**Background**

Many wash basins have a single tap hole, yet hotels and home owners still ask for separate hot and cold control. We need a two-handle basin mixer tap with a swivel spout that fits such a basin and leaves room to wash hands or fill a jug. We are a maker of brass bathroom fittings and expect to sell 20,000 a year.

**Goals**

- Water leaves at least 130 mm above the basin and 120 mm out from the tap's axis.
- The spout swings at least 90° to each side, clears the handles and stays where it is left.
- The tips of the handles keep 25 mm of finger room to basin, column and spout.
- Each side goes from shut to full flow in half a turn or less, with under 0.5 N m at 3 bar, and lasts 100,000 openings.
- Flow is 6 to 9 L/min at 3 bar.

**Constraints**

- Overall height is at most 250 mm, to pass under a cabinet. Mass is at most 1.8 kg without hoses.
- The basin hole is 33 to 35 mm and the deck 5 to 40 mm thick. Both hoses (M10 x 1) and the fixing pass through that hole.
- Parts shared with sister models fix these interfaces: G1/2 valve bores, a 7.6 mm handle spline with 20 teeth, and an M22 x 1 aerator thread.
- Supply is 1 to 5 bar, 10 bar static, up to 65 °C. Wetted materials must suit drinking water.
- The tap withstands a push of 80 N at the top of the spout from any side, and 6 N m on a handle forced against either end of its travel.
- Factory cost is at most 35 dollars.
- Our foundry cannot pour walls under 3 mm. Assembly is by hand at benches.

# The design

**What the hand and the water ask**

Three loads size the tap. A push of 80 N at the crown tries to tip it off the basin. A forced handle puts 6 N m into a stem. Static water at 10 bar presses on the shut valves and everything upstream of them. Beyond the valves the outlet is open, so the column only sees flow pressure unless the aerator blocks.

**Getting the mouth high and the handles clear**

The spout is a gooseneck, 25 mm across, bent to a 63 mm radius. A 50 mm radius would bend just as well, but would reach only 108 mm. With 63 mm the stream leaves 133 mm from the axis. A full 180° bend would drop the mouth to about 118 mm, under the 130 mm asked. I stop at 152°, which keeps the sleeve's lowest edge at 146 mm. The price is a stream that leans 28° outward. The crown comes to 148.5 + 63 + 12.5 = 224 mm.

The handles sit on two arms that rise from a 40 mm column. Horizontal arms from the same height, 25 mm, would drive the lower spokes into the basin. Arms only 30° from upright would bring the spokes within about 1 mm of the spout. At 55° the spoke tips keep about 30 mm to the column and 46 mm to the basin, and the mouth passes 40 mm above them.

**A thin spout on a cast body**

A cast gooseneck would need 3 mm walls. Over 240 mm of length that is about 0.42 kg, against 0.15 kg for a drawn tube with a 1 mm wall. The whole tap is estimated at 1.6 kg, so a cast spout would break the 1.8 kg limit. The spout is therefore C260 brass tube, mandrel bent, with a turned spigot and outlet nipple brazed into its reamed ends.

The cost aim settles the body. Cut from a block of 91 x 40 x 90 mm, more than half the brass would end as swarf. It is gravity die cast in CC754S round a sand core and machined only at its foot, end faces, seats, bores and threads. The column keeps 3.5 mm round the mixing chamber and the arms 3.25 mm round the valves. The foundry's 3 mm thus lets the core shift by only 0.25 mm, which trial castings must confirm. The core makes only the mixed-water rooms and their mouths. The hot and cold inlets are drilled through solid metal, with about 6 mm of brass between each inlet and the chamber.

**Full flow in a quarter turn**

A rubber washer on a rising stem is the old way. To open 36 mm² over a 9 mm seat it must lift 36 / (π x 9) = 1.3 mm. That is 0.85 of a turn on a 1.5 mm pitch, and the rubber wears. Two lapped alumina discs open the same area in 90°, so I use those. At 8 L/min the water crosses them at 3.7 m/s.

A rubber seat seal, squeezed 0.8 mm, presses the discs together. The fixed disc's notches leave it 1 mm of float, so the housing cannot take that force away. The force runs through the stem into an acetal thrust washer. At 10 bar it is about 100 N from the seal (an estimate) plus 191 N from the water on the 15.6 mm bore: 291 N on 36 mm², or 8 MPa.

Ceramic should not stop a strong hand. Wings on the stem meet the ends of a pocket in the brass housing at both ends of travel. The stem's thinnest round section, 6.7 mm, sees 16 x 6000 / (π x 6.7³) = 102 MPa, which hard-drawn brass bears, as it yields at about 140 MPa in shear. Forcing a handle open also tries to unscrew the housing, so the housing must be tightened beyond 6 N m.

The handles are forged brass crosses, 66 mm across. The spline carries the torque and a grub screw only keeps the handle on. In a 14 mm hub a 5 mm screw would stand out about 2 mm, where it can cut wet fingers. The hub is therefore 17 mm across and the screw 4 mm long, so that it ends wholly inside. The shroud's hole is 18 mm, to clear the hub.

**A spout that swings and stays**

The spigot turns in the body on two greased O-rings, squeezed 20%, whose friction holds the spout. An acetal guide bush in the collar is the upper bearing. Play of 0.15 mm over 37 mm lets the crown move about 0.6 mm.

A split acetal ring in the spigot's groove carries the weight on a 2 mm ledge. The screwed collar traps the ring with 0.1 mm to spare and so stops the spout from lifting. If the ring could turn, its drag could unscrew the collar, so two keys hold it to the body.

Without a stop the spout could be swung off the basin and pour 65 °C water over someone. A 3 mm stainless pin therefore stands in a pocket of the body, in the split ring's gap, and reaches into a recess milled part of the way round the spigot. The ends of the recess meet the pin at 95° to each side. A push of 80 N at the mouth turns the spout with 80 x 0.133 = 10.6 N m, which is about 850 N at the pin. Across 3 x 3.2 mm that is 89 MPa, which stainless steel bears: even soft 304 reaches about 120 MPa.

**One hole for stud and hoses**

An M8 stud behind the two hoses pulls a steel horseshoe plate up under the basin. A second stud in front would have no room for its nut: it would stand at most 11.3 mm from each hose's axis, and nut and braid need at least 12 mm. I assume 2 kN on the stud, of which about 0.6 kN beds the base ring and its seal. A backward push is the worst, because the stud lies only 15.5 mm from the rear rim: 1400 x 15.5 / 224 = 97 N at the crown. The body tips on its ring sooner, since the column's rear edge is only 9.5 mm from the stud: 2000 x 9.5 / 218 = 87 N.

**Processes that pay at 20,000**

Forging dies, moulds and a blanking die earn their cost, since handles, thrust washers and seat seals run to 40,000 and the other pieces they make to 20,000. Collar, shrouds, base ring and aerator sleeve are round, so they are turned from brass tube without tools of their own.  The stop pin is cut from 3 mm stainless bar. Flat rubber washers are die cut, and the seat seal is compression moulded. Visible brass is polished and chromed. Discs, O-rings, clips, grub screws, stud, nut, hoses and the 8 L/min aerator insert are bought. Rubber in the water is EPDM, which bears 65 °C.

**Building it at the bench**

1. Braze spigot and nipple into the tube, then polish and plate it with journal and thread masked.
2. Push each stem, with its O-rings and thrust washer, into its housing from the inlet end. Clip it, load discs and seat seal, and screw the valve into the body.
3. Fit shrouds, handles and grub screws.
4. Curl the guide bush into the collar, slide the collar up the spout, then fit split ring and O-rings. Stand the stop pin in the ring's gap with grease. Drop the spout in, with the pin in its pocket, and tighten the collar to 10 N m with a strap wrench.
5. Screw on the sleeve with its aerator.
6. At the basin, fit base ring, stud, hoses, rubber washer, plate and nut.

**Check against the brief**

- Outlet height and reach: met, 146 and 133 mm against 130 and 120 mm.
- Swing: met, 95° to each side (least 90°). Holding by friction: to be tested.
- Spout's stop: the pin holds by calculation; the spigot's edges that meet it and the clamp's hold against twisting are to be tested.
- Finger room: met, 30 mm at the tightest place (least 25 mm).
- Opening: met, 90° of the 180° allowed.
- Handle torque: estimated at 0.3 N m at 3 bar, to be tested.
- 100,000 openings: to be tested.
- Flow: the insert is rated at 8 L/min; to be tested.
- Height: met, 224 mm of 250 mm.
- Mass: estimated at 1.6 kg, to be weighed.
- Basin: met. The foot is 32.5 mm for a 33 mm hole, and the stud reaches decks up to 43 mm, where 40 mm is asked.
- Shared interfaces: met; all three are used.
- 10 bar at 65 °C and drinking water: to be tested. CW617N and CC754S hold more than the 0.25% lead that the United States allows. To sell there they must change, so the buyer must name the markets.
- Push at the crown: 87 N by calculation, but not shown, because the clamp force is assumed. 80 N needs 1.84 kN to stay on the stud while the rubber washer relaxes, so the nut's torque must be set and tested.
- 6 N m: the stem holds by calculation; the housing's grip in the arm is to be tested.
- Cost: not costed, so the 35 dollars are open until parts, tools and labour are priced. The near-shape casting, drawn spout and turned rings serve it.

Some weak spots stay open. At 10 bar static the handle torque rises to about 0.5 N m. The horseshoe plate clears the hose ferrules by only 0.4 mm, and the nut has no lock: a self-locking one must replace it. The ledge under the split ring is narrow and must be measured on the first castings.

One risk stays with the stop. It has to leave the 90° that the brief asks for, and that far round the stream may still miss a narrow basin. This must be tested on such basins before release. If it misses, the buyer must be asked to allow less swing, with a shorter recess.

design.py (build123d, millimetres) builds the pieces and their assembly, and ends with product, the parts list, where each made piece names the folder of its shop programs. Its other words: bodies: what moves as one, the first standing still; joins: how the copies of a body hold; joints: a tree, each at 0 in the pose drawn; holds_by: the pair that keeps a setting, or hand, or load; stops: copies that meet at the end of a range; order: each copy with the way it comes from, and how far; show: about six seconds of the product at work; stands: false if it is held, hung or bolted down; mounted: what a wall, door or bench holds; yearly: how many are made in a year; spec: the ratings, loads, sizes and flows of such a product.

FILE: design.py
"""Two-handle basin mixer with a swivel spout. Heights are measured from the basin's top."""
from math import radians, tan

from build123d import *


BRASS, EPDM, ACETAL = "brass CW617N", "rubber EPDM", "acetal (POM)"  # bar is hard drawn; flat seals are 60 Shore A

# Column, base ring and arms
COLUMN_D, COLUMN_TOP, COLLAR_TOP = 40, 88, 100
BASE_D, BASE_H = 52, 6
ARM_D, ARM_L, ARM_Z, LEAN, BLEND_R = 29, 45, 25, 55, 2.5
SEAM, EDGE, THREAD_LEAD = 0.2, 0.4, 1.2
FIT, PLAY = 0.05, 0.1

# Cored rooms of the body; "along" is measured on an arm from the column's axis
CHAMBER_D, CHAMBER_APEX, CHAMBER_ROOF, CORE_NECK_D = 33, 38, 58, 22
RING_D, RING_ALONG, CORE_ARM_D = 22.5, (24, 35), 16
THROAT_W, THROAT_H, THROAT_L, THROAT_ALONG = 12, 7, 20, 28
RECESS_D, RECESS_Z, CAST_DRAFT, CAST_R = 30, 14, 3, 1.5

# Underside: the foot centres the tap in a basin hole of 33 to 35 mm, round M10 x 1 hose ports and an M8 stud
FOOT_D, FOOT_Z, FOOT_LEAD = 32.5, -2, 0.5
PORTS = [(-8, -3), (8, -3)]
PORT_D, PORT_PITCH, PORT_TAP_L, PORT_L = 10, 1, 10, 17
PORT_SEAL_D, PORT_SEAL_L = 10.5, 2.4
INLET_D, INLET_L = 9, 36
STUD_AT, STUD_D, STUD_PITCH, STUD_DRILL = (0, 10.5), 8, 1.25, 6.8
STUD_L, STUD_IN, STUD_TAP_L, STUD_HOLE_L = 85, 12, 14, 17  # for decks 2 to 43 thick

# O-rings, bore and cord
HOSE_RING, STEM_RING, HOUSING_RING, SPIGOT_RING = (7.5, 1.5), (8.5, 1.5), (18, 2), (21, 2)
FOOT_RING, BASE_SEAL = (32.5, 1.5), (44, 2)

# The base ring beds on the basin; one O-ring seals it to the foot, one to the basin
BASE_BORE, FOOT_GLAND_D, FOOT_GLAND_W, FOOT_GLAND_Z = FOOT_D + 2 * PLAY, 34.9, 2, 2
BASE_GLAND_BORE, BASE_GLAND_W, BASE_GLAND_H = BASE_SEAL[0], 2.4, 1.6

# Hoses and the clamp under a basin 20 thick
HOSE_L, HOSE_D, FERRULE_L, FERRULE_D, HOSE_IN, HOSE_NECK_D, HOSE_BORE = 52, 11, 22, 12, 8, 8.1, 6
DECK, STUD_NUT_AF, STUD_NUT_H = 20, 13, 6.8
SHOE_D, SHOE_GAP, SHOE_BACK, SHOE_HOLE, SHOE_BOSS, SHOE_CORNER, SHOE_TIP = 48, 31, 4.5, 8.5, 18.5, 5, 2.5
SHOE_T, SHOE_WASHER_T = 4.76, 2  # 3/16 inch plate, for 2 kN on the stud
SHOE_Z = -DECK - SHOE_WASHER_T - SHOE_T

# Spout
TUBE_D, TUBE_WALL, BEND_Z, BEND_R, BEND, TAIL_L, SWING = 25, 1, 148.5, 63, 152, 9, -15
SLEEVE_L = 20
LAP_D, SPIGOT_LAP, NIPPLE_LAP, WATERWAY_D = TUBE_D - 2 * TUBE_WALL, 8, 5, 19  # brazed laps
LAP_BORE, LAP_BORE_LS = LAP_D + PLAY, [lap + 0.5 for lap in (SPIGOT_LAP, NIPPLE_LAP)]  # both ends of the tube are reamed

# Swivel
NUT_D, NUT_PITCH, NUT_Z, NUT_TAP_L, NUT_RELIEF_D, NUT_RELIEF_L = 32, 1.5, 79, 11, 29.6, 2.5
COLLAR_BORE, STEP_Z, STEP_CHAMFER, BORE_Z = 25.8, 74.5, 0.5, 58
SPIGOT_D, SPIGOT_LEAD, SPIGOT_Z, TUBE_Z = TUBE_D - PLAY, 1, 60, 84
SPIGOT_GLANDS, SPIGOT_GLAND_D, SPIGOT_GLAND_W = (63, 67), 21.8, 2.65
SPLIT_D, SPLIT_BORE, SPLIT_T, SPLIT_GAP = 30, 22.6, 1.6, 4
SPLIT_GROOVE_D, SPLIT_GROOVE_W, SPLIT_GROOVE_Z = SPLIT_BORE - 2 * PLAY, SPLIT_T + PLAY, STEP_Z - PLAY
NOSE_Z = STEP_Z + SPLIT_T + PLAY
NOTCH_D, NOTCH_AT, NOTCH_Z, KEY_D, KEY_H = 5.6, 12.3, 70.8, 5.2, 1.3
STOP_D, STOP_L, STOP_AT, STOP_SWING = 3, 5.2, 12.8, 95  # a pin in the split ring's gap ends the spout's swing
STOP_RECESS_Z, STOP_WALL = NOTCH_Z - 2 * PLAY, -2.53  # this wall of the spigot's recess meets the pin at 95° to each side
GUIDE_D, GUIDE_BORE, GUIDE_H, GUIDE_TOP, GUIDE_GAP, MOULD_DRAFT = 28.2, 25.2, 6, 98.5, 2, 0.5
GUIDE_GROOVE_Z = GUIDE_TOP - GUIDE_H - 2 * PLAY

# Outlet: M22 x 1 for a standard aerator; z runs with the water from the sleeve's seam
AERATOR_D, AERATOR_PITCH, AERATOR_TAP_L = 22, 1, 9
NIPPLE_Z, NIPPLE_L, NIPPLE_BORE, NIPPLE_RELIEF_D, NIPPLE_RELIEF_L, NIPPLE_CHAMFER = -1, 7.5, 16, 20.4, 2, 0.7
WASHER_D, WASHER_BORE, WASHER_T = 21, 15, 2.5
INSERT_Z, INSERT_D, INSERT_L, INSERT_RIM_D, INSERT_RIM_L = 9.5, 19.8, 9, 20.8, 2.5
INSERT_BORE, ORIFICE_D, SIEVE_T, SIEVE_HOLE, SIEVE_ROWS = 17, 4, 0.5, 1, [(4, 16), (5.5, 22), (7, 28)]
MOUTH_D, MOUTH_CHAMFER = 20, 1

# Quarter-turn valve with a G1/2 thread; z runs outward from the arm's face
G_D, G_PITCH, G_DRILL = 20.955, 1.814, 19
NECK_D, NECK_L, NECK_SEAL_D = 18, 3, 21.2
FLANGE_D, FLANGE_PITCH, FLANGE_H, FLANGE_CHAMFER = 24, 1, 6, 0.7
HEX_AF, HEX_TOP = 17, 14
SEAT_Z, MOUTH_Z, BARREL_D, DISC_BORE = -23, -22.5, 18.5, 15.6
SEAL_D, SEAL_BORE, SEAL_H, SEAL_SQUEEZE = 15.9, 12.4, 3.8, 0.8  # tight in the mouth, so that it keeps the discs in
DISC_D, FIXED_T, MOVING_T, DISC_PORT_R, DISC_LAND, DISC_CORNER = 15.4, 2.5, 3, 5.7, 0.7, 0.5
FIXED_Z = SEAT_Z + SEAL_H - SEAL_SQUEEZE
MOVING_Z = FIXED_Z + FIXED_T
WINDOW_Z = MOVING_Z + MOVING_T
WINDOW_H, POST_W = 4, 10
TAB_D, TAB_AT, TAB_FLOAT = 3.2, 6.8, 1  # the fixed disc floats, so that the seat seal presses the discs together
POCKET_Z = WINDOW_Z + WINDOW_H
POCKET_H, POCKET_BORE, RING_LEAD, WING_W, WING_AT, TRAVEL = 6.5, 11.6, 1, 4, 5.7, 90
POCKET_TOP = POCKET_Z + POCKET_H
BLADE_W, WING_D, WEB_D, WEB_R = WING_W - FIT, 15, 6.8, 5.5
WING_TOP, LUG_H, LUG_GAP = POCKET_TOP - 3 * PLAY, 1.3, 9.5
STEM_D, JOURNAL_D, SHOULDER_Z = 11, 8, 8
THRUST_D, THRUST_BORE, THRUST_T, GATE_FLAT = 10.7, 8.2, 1, 0.4
STEM_GLANDS, STEM_GLAND_D, STEM_GLAND_W = (-1, 3), STEM_RING[0], 2
CLIP_D, CLIP_OUTSIDE, CLIP_T, CLIP_GAP = 7, 14, 0.9, 5.8  # DIN 6799 clip
CLIP_W, CLIP_Z = CLIP_T + FIT, HEX_TOP + 2 * PLAY
SPLINE_D, SPLINE_ROOT, TEETH, SPLINE_Z, STEM_TOP = 7.6, 6.7, 20, 27, 35  # standard 7.6 x 20 tap spline
TOOTH_TIP, TOOTH_FOOT, SPLINE_LEAD = 0.2, 0.9, 0.6
WAIST_D, WAIST_Z = SPLINE_ROOT, 19

# Shrouds and handles, in the valve's frame
SHROUD_L, SHROUD_HOLE = 26, 18
SHROUD_ROOF, SHROUD_TAP_L = 1.5, 8  # it screws on the valve's M24 x 1 flange
SPAN, SPOKE_W, SPOKE_T, HANDLE_TOP = 66, 11, 8, 47
HUB_D, HUB_R, HUB_Z = 17, 0.8, 25
GRUB_Z, GRUB_D, GRUB_PITCH, GRUB_L, GRUB_KEY = 31, 4, 0.7, 4, 2  # the screw ends inside the hub
FORGE_DRAFT, CROTCH_R, TIP_R = 1, 5, 0.6  # draft and corners of the forged cross
SOCKET_PILOT, SOCKET_MOUTH, SOCKET_L, SOCKET_PILOT_L = 7, 8.6, STEM_TOP - HUB_Z, 13  # splined socket with chip room
HANDLE_TURNS = (225, -45)  # hot, cold

TAP = Pos(0, 0, STUD_L - STUD_IN - RECESS_Z)  # the stud's end is the lowest point
AXES = [Pos(0, 0, ARM_Z) * Rot(0, side * LEAN, 0) for side in (-1, 1)]
ARMS = [axis * Pos(0, 0, ARM_L) for axis in AXES]
VALVES = [TAP * arm * Rot(0, 0, turn) for arm, turn in zip(ARMS, HANDLE_TURNS)]
SPOUT = TAP * Rot(0, 0, SWING)
TUBE_ENDS = [Pos(0, 0, TUBE_Z) * Rot(180, 0, 0), Pos(0, -BEND_R, BEND_Z) * Rot(BEND, 0, 0) * Pos(0, BEND_R, TAIL_L)]
OUTLET = SPOUT * TUBE_ENDS[1] * Pos(0, 0, -NIPPLE_Z)
CUT = Mode.SUBTRACT


def rod(d, z0, z1, mode=Mode.ADD):
    """A round step along z."""
    with Locations((0, 0, (z0 + z1) / 2)):
        Cylinder(d / 2, abs(z1 - z0), mode=mode)


def taper(d0, d1, z0, z1, mode=Mode.ADD):
    """A cone from d0 at z0 up to d1 at z1."""
    with Locations((0, 0, (z0 + z1) / 2)):
        Cone(d0 / 2, d1 / 2, z1 - z0, mode=mode)


def groove(d, z, width):
    """A groove turned down to d, from z upward."""
    with Locations((0, 0, z)):
        add(ring(2 * d, d, width), mode=CUT)


def drilled(d, z0, z1, angle=140):
    """A blind hole from z0 to z1 that ends in the drill's point."""
    rod(d, z0, z1, CUT)
    with Locations(Pos(0, 0, z1) * Rot(180 * (z1 < z0), 0, 0)):
        Cone(d / 2, 0, d / 2 / tan(radians(angle / 2)), align=(Align.CENTER, Align.CENTER, Align.MIN), mode=CUT)


def rim(part, d, z):
    """The round edge of that diameter at that height."""
    return [e for e in part.edges().filter_by(GeomType.CIRCLE) if abs(2 * e.radius - d) < 0.01 and (e.arc_center - Vector(0, 0, z)).length < 0.01]


def ring(d, bore, height):
    """A flat ring that stands on z = 0."""
    return Solid.extrude(Face(Wire.make_circle(d / 2), [Wire.make_circle(bore / 2)]), (0, 0, height))


def spline_outline(play=0.0):
    """The corners of the 20 teeth, grown by play."""
    tooth = [(SPLINE_ROOT, -TOOTH_FOOT - play), (SPLINE_D, -TOOTH_TIP - play), (SPLINE_D, TOOTH_TIP + play), (SPLINE_ROOT, TOOTH_FOOT + play)]
    corners = [Vector((d + play) / 2, 0).rotate(Axis.Z, 360 * k / TEETH + w / radians(d)) for k in range(TEETH) for d, w in tooth]
    return [(p.X, p.Y) for p in corners]


def make_body_outside():
    """Column and arms, blended."""
    with BuildPart() as body:
        rod(COLUMN_D, FOOT_Z, COLUMN_TOP)
        with Locations(*AXES):
            rod(ARM_D, 0, ARM_L)
        fillet(body.edges().filter_by(GeomType.BSPLINE), BLEND_R)
    return body.part


def make_waterway(prints=0):
    """What the sand core leaves: the mixing chamber, a ring space round each valve and a throat between them"""
    r, neck, slope = CHAMBER_D / 2, CORE_NECK_D / 2, tan(radians(90 - LEAN))
    with BuildPart() as arm:
        with BuildSketch(Plane.XZ) as section:
            (low, high), dome = RING_ALONG, RING_D / 2 * tan(radians(CAST_DRAFT))
            Polygon((0, low - dome), (RING_D / 2, low), (RING_D / 2, high), (CORE_ARM_D / 2, high + CAST_R),
                    (CORE_ARM_D / 2, ARM_L + prints), (0, ARM_L + prints + dome), align=None)
            fillet(section.vertices().group_by(Axis.X)[-1], CAST_R)
        revolve(axis=Axis.Z)
        with BuildSketch(Plane.YZ):
            with Locations((0, THROAT_ALONG)):
                Ellipse(THROAT_W / 2, THROAT_H / 2)
        extrude(amount=THROAT_L)
    with BuildPart() as core:
        with BuildSketch(Plane.XZ) as section:
            Polygon((0, CHAMBER_APEX), (r, CHAMBER_APEX + r * slope), (r, CHAMBER_ROOF), (neck, CHAMBER_ROOF + (r - neck) * slope),
                    (neck, COLUMN_TOP + prints), (0, COLUMN_TOP + prints + dome), align=None)
            fillet(section.vertices().group_by(Axis.X)[-1], 2 * CAST_R)
        revolve(axis=Axis.Z)
        with Locations(AXES[0], AXES[1] * Rot(0, 0, 180)):
            add(arm.part)
    return core.part


def make_body():
    outside, waterway = make_body_outside(), make_waterway()
    with BuildPart() as body:
        add(outside)
        add(waterway, mode=CUT)
        # The foot, and its recess for the hose ends
        groove(FOOT_D, FOOT_Z, BASE_H - FOOT_Z)
        chamfer(rim(body, FOOT_D, FOOT_Z), FOOT_LEAD)
        rod(RECESS_D, FOOT_Z, RECESS_Z, CUT)
        # Collar thread, step and swivel bore; the O-rings pass the notches for the split ring freely and meet a lead-in
        rod(NUT_D, COLUMN_TOP - NUT_TAP_L, COLUMN_TOP, CUT)
        rod(NUT_D - NUT_PITCH, STEP_Z, COLUMN_TOP, CUT)
        rod(TUBE_D, BORE_Z, STEP_Z, CUT)
        rod(TUBE_D + 2 * STEP_CHAMFER, NOTCH_Z, STEP_Z, CUT)
        taper(TUBE_D, TUBE_D + 2 * STEP_CHAMFER, NOTCH_Z - STEP_CHAMFER, NOTCH_Z, CUT)
        with GridLocations(0, 2 * NOTCH_AT, 1, 2):
            rod(NOTCH_D, NOTCH_Z, STEP_Z, CUT)
        # The stop pin's pocket, under the split ring's gap
        with Locations((STOP_AT, 0, 0)):
            rod(STOP_D + PLAY, NOTCH_Z, STEP_Z, CUT)
        # G1/2 valve bores, seats and inlets
        with Locations(*ARMS):
            rod(NECK_SEAL_D, -NECK_L, 0, CUT)
            taper(NECK_SEAL_D, NECK_SEAL_D + 2 * EDGE, -EDGE, 0, CUT)
            rod(G_D, WINDOW_Z, 0, CUT)
            rod(G_DRILL, SEAT_Z, 0, CUT)
            drilled(INLET_D, 0, -INLET_L)
        # Hose ports, which meet the inlets, and the stud's hole
        with Locations(*[(x, y, RECESS_Z) for x, y in PORTS]):
            rod(PORT_SEAL_D, 0, PORT_SEAL_L, CUT)
            taper(PORT_SEAL_D + 2 * EDGE, PORT_SEAL_D, 0, EDGE, CUT)
            rod(PORT_D, 0, PORT_TAP_L, CUT)
            drilled(PORT_D - PORT_PITCH, 0, PORT_L)
        with Locations((*STUD_AT, RECESS_Z)):
            rod(STUD_D, 0, STUD_TAP_L, CUT)
            drilled(STUD_DRILL, 0, STUD_HOLE_L)
    return body.part


def make_base_ring():
    with BuildPart() as base:
        rod(BASE_D, 0, BASE_H)
        rod(BASE_BORE, 0, BASE_H, CUT)
        rod(FOOT_GLAND_D, FOOT_GLAND_Z, FOOT_GLAND_Z + FOOT_GLAND_W, CUT)
        add(ring(BASE_GLAND_BORE + 2 * BASE_GLAND_W, BASE_GLAND_BORE, BASE_GLAND_H), mode=CUT)
        chamfer(rim(base, BASE_D, BASE_H), EDGE)
    return base.part


def make_collar():
    """It is tightened to 10 N m with a strap wrench."""
    with BuildPart() as collar:
        rod(COLUMN_D, COLUMN_TOP, COLLAR_TOP)
        rod(NUT_RELIEF_D, NOSE_Z, COLUMN_TOP)
        taper(NUT_RELIEF_D, NUT_D, NUT_Z, NUT_Z + THREAD_LEAD)
        rod(NUT_D, NUT_Z + THREAD_LEAD, COLUMN_TOP - NUT_RELIEF_L)
        rod(COLLAR_BORE, NOSE_Z, COLLAR_TOP, CUT)
        rod(GUIDE_D, GUIDE_GROOVE_Z, GUIDE_TOP, CUT)
        chamfer(rim(collar, COLUMN_D, COLUMN_TOP) + rim(collar, COLLAR_BORE, COLLAR_TOP), SEAM)
        chamfer(rim(collar, COLUMN_D, COLLAR_TOP), EDGE)
    return collar.part


def make_guide_bush():
    """The spout's upper bearing: it is split, springs into the collar's groove and keeps chrome off chrome"""
    with BuildPart() as bush:
        taper(GUIDE_D - 2 * GUIDE_H * tan(radians(MOULD_DRAFT)), GUIDE_D, -GUIDE_H, 0)
        taper(GUIDE_BORE + 2 * GUIDE_H * tan(radians(MOULD_DRAFT)), GUIDE_BORE, -GUIDE_H, 0, CUT)
        with BuildSketch(Plane.YZ):
            Trapezoid(GUIDE_GAP, GUIDE_H, 90 - MOULD_DRAFT, align=(Align.CENTER, Align.MAX))
        extrude(amount=GUIDE_D, mode=CUT)
    return bush.part


def make_spout_tube():
    with BuildPart() as tube:
        with BuildLine(Plane.YZ):
            riser = Line((0, TUBE_Z), (0, BEND_Z))
            bow = CenterArc((-BEND_R, BEND_Z), BEND_R, 0, BEND)
            PolarLine(bow @ 1, TAIL_L, 90 + BEND)
        with BuildSketch(Plane.XY.offset(TUBE_Z)):
            Circle(TUBE_D / 2)
            Circle(TUBE_D / 2 - TUBE_WALL, mode=CUT)
        sweep()
        for end, depth in zip(TUBE_ENDS, LAP_BORE_LS):
            with Locations(end):
                rod(LAP_BORE, -depth, 0, CUT)
    return tube.part


def make_spigot():
    """The spout's journal, with two O-ring grooves, one for the split ring and a recess for the stop pin"""
    with BuildPart() as spigot:
        rod(SPIGOT_D, SPIGOT_Z, TUBE_Z)
        rod(LAP_D, TUBE_Z, TUBE_Z + SPIGOT_LAP)
        rod(WATERWAY_D, SPIGOT_Z, TUBE_Z + SPIGOT_LAP, CUT)
        for z in SPIGOT_GLANDS:
            groove(SPIGOT_GLAND_D, z, SPIGOT_GLAND_W)
        groove(SPLIT_GROOVE_D, SPLIT_GROOVE_Z, SPLIT_GROOVE_W)
        with BuildSketch(Plane.XY.offset(STOP_RECESS_Z)):
            with Locations((STOP_WALL, 0)):
                Rectangle(SPIGOT_D, 2 * SPIGOT_D, align=(Align.MIN, Align.CENTER))
            Circle(SPLIT_GROOVE_D / 2, mode=CUT)
        extrude(amount=SPLIT_GROOVE_Z - STOP_RECESS_Z, mode=CUT)
        chamfer(rim(spigot, SPIGOT_D, SPIGOT_Z), SPIGOT_LEAD)
    return spigot.part


def make_split_ring():
    """The spout's thrust bearing, under the collar; two keys hold it in the body, so that the swivel can't turn the collar"""
    with BuildPart() as split:
        with GridLocations(0, 2 * NOTCH_AT, 1, 2):
            rod(KEY_D, -KEY_H, 0)
        rod(TUBE_D + 2 * PLAY, -KEY_H, 0, CUT)
        add(ring(SPLIT_D, SPLIT_BORE, SPLIT_T))
        Box(SPLIT_D, SPLIT_GAP, SPLIT_T, align=(Align.MIN, Align.CENTER, Align.MIN), mode=CUT)
    return split.part


def make_stop_pin():
    """It stands half in the body and half in the spigot's recess; the collar keeps it down"""
    with BuildPart() as pin:
        rod(STOP_D, 0, STOP_L)
        chamfer(rim(pin, STOP_D, 0) + rim(pin, STOP_D, STOP_L), EDGE)
    return pin.part


def make_outlet_nipple():
    """Its shoulder butts on the tube and stops the sleeve; the brazed joint is polished flush and plated over"""
    with BuildPart() as nipple:
        rod(LAP_D, NIPPLE_Z - NIPPLE_LAP, NIPPLE_Z)
        rod(TUBE_D, NIPPLE_Z, 0)
        rod(NIPPLE_RELIEF_D, 0, NIPPLE_RELIEF_L)
        rod(AERATOR_D, NIPPLE_RELIEF_L, NIPPLE_L)
        rod(NIPPLE_BORE, NIPPLE_Z - NIPPLE_LAP, NIPPLE_L, CUT)
        chamfer(rim(nipple, AERATOR_D, NIPPLE_L), NIPPLE_CHAMFER)
    return nipple.part


def make_aerator_sleeve():
    with BuildPart() as sleeve:
        rod(TUBE_D, 0, SLEEVE_L)
        rod(AERATOR_D, 0, AERATOR_TAP_L, CUT)
        rod(AERATOR_D - AERATOR_PITCH, 0, INSERT_Z + INSERT_RIM_L, CUT)
        rod(MOUTH_D, 0, SLEEVE_L, CUT)
        chamfer(rim(sleeve, TUBE_D, 0), SEAM)
        chamfer(rim(sleeve, TUBE_D, SLEEVE_L), EDGE)
        chamfer(rim(sleeve, MOUTH_D, SLEEVE_L), MOUTH_CHAMFER)
    return sleeve.part


def make_aerator_insert():
    """Bought; flow regulator and sieves are drawn as one plate"""
    with BuildPart() as insert:
        rod(INSERT_RIM_D, 0, INSERT_RIM_L)
        rod(INSERT_D, 0, INSERT_L)
        rod(INSERT_BORE, 0, INSERT_L - SIEVE_T, CUT)
        Hole(ORIFICE_D / 2)
        for radius, count in SIEVE_ROWS:
            with PolarLocations(radius, count):
                Hole(SIEVE_HOLE / 2)
    return insert.part

def make_valve_housing():
    """Water enters at the mouth and leaves by two windows above the discs"""
    with BuildPart() as housing:
        rod(BARREL_D, MOUTH_Z, POCKET_Z)
        taper(BARREL_D, G_D, POCKET_Z, POCKET_Z + THREAD_LEAD)
        rod(G_D, POCKET_Z + THREAD_LEAD, -NECK_L)
        rod(NECK_D, -NECK_L, 0)
        rod(FLANGE_D, 0, FLANGE_H)
        chamfer(rim(housing, FLANGE_D, FLANGE_H), FLANGE_CHAMFER)
        with BuildSketch(Plane.XY.offset(FLANGE_H)):
            RegularPolygon(HEX_AF / 2, 6, major_radius=False)
        extrude(amount=HEX_TOP - FLANGE_H)
        rod(DISC_BORE, MOUTH_Z, POCKET_Z, CUT)
        rod(STEM_D, MOUTH_Z, SHOULDER_Z, CUT)
        rod(JOURNAL_D, MOUTH_Z, HEX_TOP, CUT)
        # The stem's O-rings pass the pocket freely and meet a lead-in
        rod(POCKET_BORE, MOUTH_Z, POCKET_TOP, CUT)
        taper(POCKET_BORE, STEM_D, POCKET_TOP, POCKET_TOP + RING_LEAD, CUT)
        # The ends of this pocket stop the stem's wings, shut and open
        with BuildSketch(Plane.XY.offset(POCKET_Z)):
            for angle in (0, -TRAVEL):
                SlotCenterToCenter(2 * WING_AT, WING_W, rotation=angle)
            for start in (0, 180):
                SlotArc(Edge.make_circle(WING_AT, start_angle=start - TRAVEL, end_angle=start), WING_W)
        extrude(amount=POCKET_H, mode=CUT)
        # Notches for the fixed disc's tabs, then the windows
        with GridLocations(2 * TAB_AT, 0, 2, 1):
            rod(TAB_D, MOUTH_Z, MOVING_Z + TAB_FLOAT, CUT)
        with Locations((0, 0, WINDOW_Z + WINDOW_H / 2)), GridLocations(0, POST_W + BARREL_D, 1, 2):
            Box(BARREL_D, BARREL_D, WINDOW_H, mode=CUT)
    return housing.part

def make_stem():
    """Its foot is both the stop wings and, with two lugs, the disc's driver"""
    with BuildPart() as stem:
        with BuildSketch(Plane.XY.offset(SPLINE_Z)):
            Polygon(*spline_outline(), align=None)
        extrude(amount=STEM_TOP - SPLINE_Z)
        tip = SPLINE_D - 2 * SPLINE_LEAD
        taper(tip + 2 * (STEM_TOP - WAIST_Z), tip, WAIST_Z, STEM_TOP, Mode.INTERSECT)
        rod(STEM_D - FIT, WING_TOP, SHOULDER_Z - THRUST_T)
        rod(JOURNAL_D - FIT, WING_TOP, WAIST_Z)
        rod(WAIST_D, WAIST_Z, SPLINE_Z)
        for z in STEM_GLANDS:
            groove(STEM_GLAND_D, z, STEM_GLAND_W)
        groove(CLIP_D, CLIP_Z, CLIP_W)
        # Wings on a round web, which carries the hand's torque into the stops
        with BuildSketch(Plane.XY.offset(WING_TOP)) as wings:
            SlotCenterToCenter(2 * WING_AT, BLADE_W, rotation=90)
            Circle(WEB_D / 2)
            fillet(wings.vertices().filter_by(lambda v: 0.01 < abs(v.Y) < WEB_D / 2), WEB_R)
        extrude(amount=POCKET_Z - WING_TOP)
        # A flat blade below them leaves the ports open and ends in the two lugs
        with BuildSketch(Plane.XY.offset(POCKET_Z)):
            SlotCenterToCenter(2 * WING_AT, BLADE_W, rotation=90)
        extrude(amount=WINDOW_Z - LUG_H - POCKET_Z)
        groove(WING_D, WINDOW_Z - LUG_H, POCKET_TOP - WINDOW_Z + LUG_H)
        with Locations((0, 0, WINDOW_Z - LUG_H / 2)):
            Box(WING_W, LUG_GAP, LUG_H, mode=CUT)
    return stem.part


def make_disc(thickness):
    """Two opposed sector ports on the y axis, each drawn in by a sealing land."""
    with BuildPart() as disc:
        rod(DISC_D, 0, thickness)
        with BuildSketch() as ports:
            with PolarLocations(DISC_LAND * 2 ** 0.5, 2, start_angle=90):
                Rectangle(DISC_D, DISC_D, rotation=-45, align=(Align.MIN, Align.MIN))
            Circle(DISC_PORT_R, mode=Mode.INTERSECT)
            fillet(ports.vertices(), DISC_CORNER)
        extrude(amount=thickness, mode=CUT)
    return disc.part


def make_fixed_disc():
    """Bought from a ceramics maker, like the moving disc; two tabs key it to the housing"""
    blank = make_disc(FIXED_T)
    with BuildPart() as disc:
        add(blank)
        with GridLocations(2 * TAB_AT, 0, 2, 1):
            rod(TAB_D - 2 * PLAY, 0, FIXED_T)
    return disc.part


def make_moving_disc():
    blank = make_disc(MOVING_T)
    with BuildPart() as disc:
        add(blank, rotation=(0, 0, TRAVEL))
        with Locations((0, 0, MOVING_T)), GridLocations(0, LUG_GAP - 5 * PLAY + DISC_D, 1, 2):
            Box(WING_W + 2 * PLAY, DISC_D, 2 * (LUG_H + 2 * PLAY), mode=CUT)
    return disc.part


def make_washer(d, bore, thickness):
    with BuildPart() as washer:
        rod(d, 0, thickness)
        Hole(bore / 2)
    return washer.part


def make_thrust_washer():
    """A flat on its rim takes the gate and keeps the vestige off the housing's bore"""
    with BuildPart() as washer:
        add(ring(THRUST_D, THRUST_BORE, THRUST_T))
        split(bisect_by=Plane.YZ.offset(GATE_FLAT - THRUST_D / 2))
    return washer.part


def make_seat_seal():
    return make_washer(SEAL_D, SEAL_BORE, SEAL_H)


def make_aerator_washer():
    return make_washer(WASHER_D, WASHER_BORE, WASHER_T)


def make_shroud():
    with BuildPart() as shroud:
        rod(ARM_D, 0, SHROUD_L)
        rod(FLANGE_D, 0, SHROUD_TAP_L, CUT)
        rod(FLANGE_D - FLANGE_PITCH, 0, SHROUD_L - SHROUD_ROOF, CUT)
        rod(SHROUD_HOLE, 0, SHROUD_L, CUT)
        chamfer(rim(shroud, ARM_D, 0), SEAM)
        chamfer(rim(shroud, ARM_D, SHROUD_L), EDGE)
    return shroud.part


def make_handle_forging():
    """The dies part at the cross's top face."""
    with BuildPart() as handle:
        with BuildSketch(Plane.XY.offset(HANDLE_TOP)) as cross:
            Rectangle(SPAN, SPOKE_W)
            Rectangle(SPOKE_W, SPAN)
            fillet(cross.vertices().sort_by_distance((0, 0, 0))[:4], CROTCH_R)
            fillet(cross.vertices().sort_by_distance((0, 0, 0))[-8:], TIP_R)
        extrude(amount=-SPOKE_T, taper=FORGE_DRAFT)
        with BuildSketch(Plane.XY.offset(HANDLE_TOP - SPOKE_T)):
            Circle(HUB_D / 2)
        extrude(amount=HUB_Z + SPOKE_T - HANDLE_TOP, taper=FORGE_DRAFT)
        fillet(rim(handle, HUB_D, HANDLE_TOP - SPOKE_T), HUB_R)
    return handle.part


def make_handle():
    forging = make_handle_forging()
    with BuildPart() as handle:
        add(forging)
        drilled(SOCKET_PILOT, HUB_Z, HUB_Z + SOCKET_PILOT_L, 118)
        chamfer(rim(handle, SOCKET_PILOT, HUB_Z), (SOCKET_MOUTH - SOCKET_PILOT) / 2)
        with BuildSketch(Plane.XY.offset(HUB_Z)):
            Polygon(*spline_outline(PLAY), align=None)
        extrude(amount=SOCKET_L, mode=CUT)
        with Locations(Pos(0, 0, GRUB_Z) * Rot(0, 90, 0)):
            rod(GRUB_D, 0, HUB_D, CUT)
    return handle.part


def make_horseshoe(thickness):
    with BuildPart() as shoe:
        with BuildSketch() as outline:
            Circle(SHOE_D / 2)
            with Locations((0, SHOE_BACK)):
                RectangleRounded(SHOE_GAP, SHOE_D, SHOE_CORNER, align=(Align.CENTER, Align.MAX), mode=CUT)
            with Locations(STUD_AT):
                Circle(SHOE_BOSS / 2)
            fillet(outline.vertices().group_by(Axis.Y)[0] + outline.vertices().sort_by_distance((0, SHOE_BACK, 0))[:2], SHOE_TIP)
        extrude(amount=thickness)
        with Locations(STUD_AT):
            Hole(SHOE_HOLE / 2)
    return shoe.part


def make_horseshoe_plate():
    return make_horseshoe(SHOE_T)


def make_horseshoe_washer():
    return make_horseshoe(SHOE_WASHER_T)


def make_hose():
    """Bought: M10 x 1 nipple, ferrule and braid; only the first 60 mm are drawn"""
    with BuildPart() as hose:
        rod(PORT_D, PORT_SEAL_L, HOSE_IN)
        rod(HOSE_NECK_D, 0, PORT_SEAL_L)
        rod(FERRULE_D, -FERRULE_L, 0)
        rod(HOSE_D, -HOSE_L, -FERRULE_L)
        Hole(HOSE_BORE / 2)
    return hose.part


def make_o_ring(bore, cord):
    with BuildPart() as seal:
        Torus((bore + cord) / 2, cord / 2)
    return seal.part


def make_clip():
    """Bought; its three lugs are drawn as one ring"""
    with BuildPart() as clip:
        add(ring(CLIP_OUTSIDE, CLIP_D, CLIP_T))
        Box(CLIP_OUTSIDE, CLIP_GAP, CLIP_T, align=(Align.MIN, Align.CENTER, Align.MIN), mode=CUT)
    return clip.part


def make_hexagon(af, height):
    with BuildPart() as hexagon:
        with BuildSketch():
            RegularPolygon(af / 2, 6, major_radius=False)
        extrude(amount=height)
    return hexagon.part


def make_grub_screw():
    socket = make_hexagon(GRUB_KEY, GRUB_KEY)
    with BuildPart() as screw:
        rod(GRUB_D, -GRUB_L, 0)
        chamfer(rim(screw, GRUB_D, -GRUB_L), EDGE)
        with Locations((0, 0, -GRUB_KEY)):
            add(socket, mode=CUT)
    return screw.part


def make_stud():
    with BuildPart() as stud:
        rod(STUD_D, -STUD_L, 0)
    return stud.part


def make_nut():
    hexagon = make_hexagon(STUD_NUT_AF, STUD_NUT_H)
    with BuildPart() as nut:
        add(hexagon)
        Hole(STUD_D / 2)
    return nut.part


def on_valves(piece, z=0):
    """A copy in the hot and in the cold valve."""
    return [valve * Pos(0, 0, z) * piece for valve in VALVES]


if __name__ == "__main__":
    # Seals are drawn at their free size, so they reach into what squeezes them
    hose_ring, stem_ring, spigot_ring, hose = make_o_ring(*HOSE_RING), make_o_ring(*STEM_RING), make_o_ring(*SPIGOT_RING), make_hose()
    assembly = Compound(children=[
        TAP * make_body(),  # Body-1
        TAP * make_base_ring(),  # Base ring-1
        TAP * make_collar(),  # Collar-1
        TAP * Pos(0, 0, GUIDE_TOP - 2 * PLAY) * make_guide_bush(),  # Guide bush-1
        SPOUT * make_spout_tube(),  # Spout tube-1
        SPOUT * make_spigot(),  # Spigot-1
        TAP * Pos(0, 0, STEP_Z) * make_split_ring(),  # Split ring-1
        TAP * Pos(STOP_AT, 0, NOTCH_Z) * make_stop_pin(),  # Stop pin-1
        *[TAP * Pos(0, 0, z + SPIGOT_GLAND_W / 2) * spigot_ring for z in SPIGOT_GLANDS],  # Spigot O-ring
        OUTLET * make_outlet_nipple(),  # Outlet nipple-1
        OUTLET * Pos(0, 0, NIPPLE_L) * make_aerator_washer(),  # Aerator washer-1
        OUTLET * Pos(0, 0, INSERT_Z) * make_aerator_insert(),  # Aerator insert-1
        OUTLET * make_aerator_sleeve(),  # Aerator sleeve-1
        *on_valves(make_valve_housing()),  # Valve housing
        *on_valves(make_o_ring(*HOUSING_RING), -NECK_L / 2),  # Housing O-ring
        *on_valves(make_stem()),  # Stem
        *[copy for z in STEM_GLANDS for copy in on_valves(stem_ring, z + STEM_GLAND_W / 2)],  # Stem O-ring
        *on_valves(make_thrust_washer(), SHOULDER_Z - THRUST_T),  # Thrust washer
        *on_valves(make_clip(), CLIP_Z),  # Clip
        *on_valves(make_moving_disc(), MOVING_Z),  # Moving disc
        *on_valves(make_fixed_disc(), FIXED_Z),  # Fixed disc
        *on_valves(make_seat_seal(), FIXED_Z - SEAL_H),  # Seat seal
        *on_valves(make_shroud()),  # Shroud
        *on_valves(make_handle()),  # Handle
        *[valve * Pos(SPLINE_D / 2 + GRUB_L, 0, GRUB_Z) * Rot(0, 90, 0) * make_grub_screw() for valve in VALVES],  # Grub screw
        TAP * Pos(0, 0, FOOT_GLAND_Z + FOOT_GLAND_W / 2) * make_o_ring(*FOOT_RING),  # Foot O-ring-1
        TAP * Pos(0, 0, BASE_SEAL[1] / 2) * make_o_ring(*BASE_SEAL),  # Base seal-1
        *[TAP * Pos(x, y, RECESS_Z) * hose for x, y in PORTS],  # Hose
        *[TAP * Pos(x, y, RECESS_Z + PORT_SEAL_L / 2) * hose_ring for x, y in PORTS],  # Hose O-ring
        TAP * Pos(*STUD_AT, RECESS_Z + STUD_IN) * make_stud(),  # Stud-1
        TAP * Pos(0, 0, SHOE_Z + SHOE_T) * make_horseshoe_washer(),  # Horseshoe washer-1
        TAP * Pos(0, 0, SHOE_Z) * make_horseshoe_plate(),  # Horseshoe plate-1
        TAP * Pos(*STUD_AT, SHOE_Z) * Rot(180, 0, 0) * make_nut(),  # Nut-1
    ])


def made(name, material, finish, *threads, **more):
    return {name: {"folder": name.lower().replace(" ", "_"), "material": material, "finish": finish, "threads": list(threads), **more}}


def o_ring(bore, cord):
    return {"bought": f"ORING {bore}x{cord}", "material": EPDM, "finish": "black rubber"}


def thread(male, d, pitch, z0, z1, place=Pos()):
    return {"male": male, "d": d, "pitch": pitch, "from": point(place, z0), "to": point(place, z1)}


def point(place, z=0):
    return list((place * Pos(0, 0, z)).position)


def way(place, x=0, z=0):
    return list((place * Pos(x, 0, z)).position - place.position)


def valve_steps(n):
    """Builds valve n aside, screws it in, and fits its shroud and handle."""
    valve = VALVES[n - 1]
    out, back, side = way(valve, z=1), way(valve, z=-1), way(valve, x=1)
    return [
        {"group": f"stem {n}", "steps": [
            {"put": [f"Stem-{n}"]},
            {"put": [f"Stem O-ring-{n}"], "from": out, "travel": 40},
            {"put": [f"Stem O-ring-{n + 2}"], "from": out, "travel": 40},
            {"put": [f"Thrust washer-{n}"], "from": out, "travel": 30}]},
        {"group": f"valve {n}", "steps": [
            {"put": [f"Valve housing-{n}"]},
            {"put": [f"@stem {n}"], "from": back, "travel": 60},
            {"put": [f"Clip-{n}"], "from": way(valve, x=-1), "travel": 15},
            *[{"put": [f"{piece}-{n}"], "from": back, "travel": 25} for piece in ("Moving disc", "Fixed disc", "Seat seal", "Housing O-ring")]]},
        {"put": [f"@valve {n}"], "from": out, "travel": 30},
        {"put": [f"Shroud-{n}"], "from": out, "travel": 40},
        {"put": [f"Handle-{n}"], "from": out, "travel": 15},
        {"put": [f"Grub screw-{n}"], "from": side, "travel": 10}]


UP, DOWN = [0, 0, 1], [0, 0, -1]
SIDES = {"hot": 1, "cold": 2}
STAINLESS = {"material": "stainless steel 304", "finish": "stainless steel"}
CERAMIC = {"material": "alumina ceramic", "finish": "white ceramic", "grams": 1.6}

product = {
    "name": "Two-handle basin mixer with swivel spout",
    "yearly": 20000,
    "pieces": {
        **made("Body", "brass CC754S", "chrome",
               thread(False, NUT_D, NUT_PITCH, COLUMN_TOP, COLUMN_TOP - NUT_TAP_L),
               *[thread(False, G_D, G_PITCH, -NECK_L, RING_ALONG[1] - ARM_L, arm) for arm in ARMS],
               *[thread(False, PORT_D, PORT_PITCH, PORT_SEAL_L, PORT_TAP_L, Pos(x, y, RECESS_Z)) for x, y in PORTS],
               thread(False, STUD_D, STUD_PITCH, 0, STUD_TAP_L, Pos(*STUD_AT, RECESS_Z))),
        **made("Base ring", BRASS, "chrome"),
        **made("Collar", BRASS, "chrome", thread(True, NUT_D, NUT_PITCH, NUT_Z, COLUMN_TOP - NUT_RELIEF_L)),
        **made("Guide bush", ACETAL, "black plastic", flexible=True),
        **made("Spout tube", "brass C260", "chrome"),
        **made("Spigot", BRASS, "brass"),
        **made("Split ring", ACETAL, "white plastic", flexible=True),
        **made("Stop pin", "stainless steel 304", "stainless steel"),
        **made("Outlet nipple", BRASS, "chrome", thread(True, AERATOR_D, AERATOR_PITCH, NIPPLE_RELIEF_L, NIPPLE_L)),
        **made("Aerator washer", EPDM, "black rubber"),
        **made("Aerator sleeve", BRASS, "chrome", thread(False, AERATOR_D, AERATOR_PITCH, 0, AERATOR_TAP_L)),
        **made("Valve housing", BRASS, "brass", thread(True, G_D, G_PITCH, POCKET_Z, -NECK_L), thread(True, FLANGE_D, FLANGE_PITCH, 0, FLANGE_H)),
        **made("Stem", BRASS, "brass"),
        **made("Thrust washer", ACETAL, "white plastic"),
        **made("Seat seal", EPDM, "black rubber"),
        **made("Shroud", BRASS, "chrome", thread(False, FLANGE_D, FLANGE_PITCH, 0, SHROUD_TAP_L)),
        **made("Handle", BRASS, "chrome"),
        **made("Horseshoe washer", EPDM, "black rubber"),
        **made("Horseshoe plate", "structural steel S355", "zinc steel"),
        "Spigot O-ring": o_ring(*SPIGOT_RING),
        "Housing O-ring": o_ring(*HOUSING_RING),
        "Stem O-ring": o_ring(*STEM_RING),
        "Hose O-ring": o_ring(*HOSE_RING),
        "Foot O-ring": o_ring(*FOOT_RING),
        "Base seal": o_ring(*BASE_SEAL),
        "Aerator insert": {"bought": "M22 aerator insert, 8 L/min", "material": ACETAL, "finish": "grey plastic", "grams": 2},
        "Moving disc": {"bought": "lapped alumina moving disc for 1/2 inch valves", **CERAMIC},
        "Fixed disc": {"bought": "lapped alumina fixed disc for 1/2 inch valves", **CERAMIC},
        "Clip": {"bought": f"DIN6799 {CLIP_D}", **STAINLESS},
        "Grub screw": {"bought": f"ISO4026 M{GRUB_D}x{GRUB_L}", **STAINLESS},
        "Stud": {"bought": f"ROD M{STUD_D}x{STUD_L}", **STAINLESS},
        "Nut": {"bought": f"ISO4032 M{STUD_D}", "material": BRASS, "finish": "brass"},
        # Its nipple is brass and its liner EPDM, under the stainless ferrule and braid
        "Hose": {"bought": "braided tap hose with M10x1 nipple", **STAINLESS, "grams": 20,
                 "threads": [thread(True, PORT_D, PORT_PITCH, PORT_SEAL_L, HOSE_IN)]},
    },
    "bodies": {
        "body": ["Body-1"],
        "spout": ["Spout tube-1", "Spigot-1", "Spigot O-ring-1", "Spigot O-ring-2", "Outlet nipple-1", "Aerator washer-1", "Aerator insert-1", "Aerator sleeve-1"],
        **{f"{side} handle": [*[f"{piece}-{n}" for piece in ("Stem", "Stem O-ring", "Clip", "Moving disc", "Handle", "Grub screw")], f"Stem O-ring-{n + 2}"] for side, n in SIDES.items()},
    },
    # Spigot and nipple are silver brazed by torch, up to their shoulders; journal and thread are masked when the spout is plated
    "joins": [["Spigot-1", "Spout tube-1", "solder"], ["Outlet nipple-1", "Spout tube-1", "solder"]],
    "joints": [
        {"name": "swivel", "type": "hinge", "on": "body", "moves": "spout", "at": point(TAP, STEP_Z), "axis": UP,
         "range": [-STOP_SWING - SWING, STOP_SWING - SWING], "holds_by": ["Spigot O-ring-1", "Body-1"]},
        # Both O-rings, the thrust washer and the discs together keep a handle's setting
        *[{"name": side, "type": "hinge", "on": "body", "moves": f"{side} handle", "at": point(VALVES[n - 1]), "axis": way(VALVES[n - 1], z=1),
           "range": [0, TRAVEL], "holds_by": [f"Stem O-ring-{n}", f"Valve housing-{n}"]} for side, n in SIDES.items()],
    ],
    "stops": [
        *[{"joint": side, "at": end, "between": [f"Stem-{n}", f"Valve housing-{n}"]} for side, n in SIDES.items() for end in (0, TRAVEL)],
        *[{"joint": "swivel", "at": end - SWING, "between": ["Spigot-1", "Stop pin-1"]} for end in (-STOP_SWING, STOP_SWING)],
    ],

    "order": [
        {"group": "collar", "steps": [{"put": ["Collar-1"]}, {"put": ["Guide bush-1"], "from": UP, "travel": 10}]},
        {"group": "spout", "steps": [
            {"put": ["Spout tube-1"]},
            {"put": ["Spigot-1"], "from": DOWN, "travel": 15},
            {"put": ["Outlet nipple-1"], "from": way(OUTLET, z=1), "travel": 15},
            {"put": ["@collar"], "from": DOWN, "travel": 45},
            *[{"put": [copy], "from": DOWN, "travel": 20} for copy in ("Split ring-1", "Spigot O-ring-2", "Spigot O-ring-1")],
            {"put": ["Stop pin-1"], "from": way(TAP, x=1), "travel": 10}]},
        {"put": ["Body-1"]},
        *valve_steps(1),
        *valve_steps(2),
        {"put": ["@spout"], "from": UP, "travel": 35},
        {"group": "aerator", "steps": [
            {"put": ["Aerator sleeve-1"]},
            *[{"put": [copy], "from": way(OUTLET, z=-1), "travel": 25} for copy in ("Aerator insert-1", "Aerator washer-1")]]},
        {"put": ["@aerator"], "from": way(OUTLET, z=1), "travel": 15},
        # The rest is fitted at the basin
        {"group": "base", "steps": [{"put": ["Base ring-1"]}, *[{"put": [copy], "from": DOWN, "travel": 10} for copy in ("Foot O-ring-1", "Base seal-1")]]},
        {"put": ["@base"], "from": DOWN, "travel": 15},
        {"put": ["Stud-1"], "from": DOWN, "travel": 30},
        *[step for n in SIDES.values() for step in (
            {"group": f"hose {n}", "steps": [{"put": [f"Hose-{n}"]}, {"put": [f"Hose O-ring-{n}"], "from": UP, "travel": 10}]},
            {"put": [f"@hose {n}"], "from": DOWN, "travel": 25})],
        *[{"put": [copy], "from": DOWN, "travel": 30} for copy in ("Horseshoe washer-1", "Horseshoe plate-1", "Nut-1")],
    ],
    "show": [
        {"move": {"cold": TRAVEL}, "seconds": 1},
        {"move": {"hot": TRAVEL}, "seconds": 1},
        {"move": {"swivel": 75}, "seconds": 1.2},
        {"move": {"swivel": -45}, "seconds": 1.4},
        {"move": {"swivel": 0}, "seconds": 0.7},
        {"move": {"hot": 0, "cold": 0}, "seconds": 1},
    ],
    "spec": {
        "mates": [["Body-1", "G1/2"], ["Body-1", "M10x1"], ["Outlet nipple-1", "M22x1"]],
        "flows": [{"of": "water", "bar": 10, "in": point(TAP * Pos(*PORTS[n - 1], 0), RECESS_Z - HOSE_L + 5), "out": point(OUTLET, INSERT_Z + INSERT_L / 2),
                   "open": {side: TRAVEL}, "shut": {side: 0}, "bore": 3.5} for side, n in SIDES.items()],
        "loads": [{"in": "Body-1", "bar": 25}, *[{"joint": side, "newton_metres": 6} for side in SIDES]],
    },
    # The nut draws up against the basin, which holds the base ring and its two O-rings from below and is left out
    "stands": False,
    "mounted": ["Base ring-1", "Foot O-ring-1", "Base seal-1", "Horseshoe washer-1"],
}
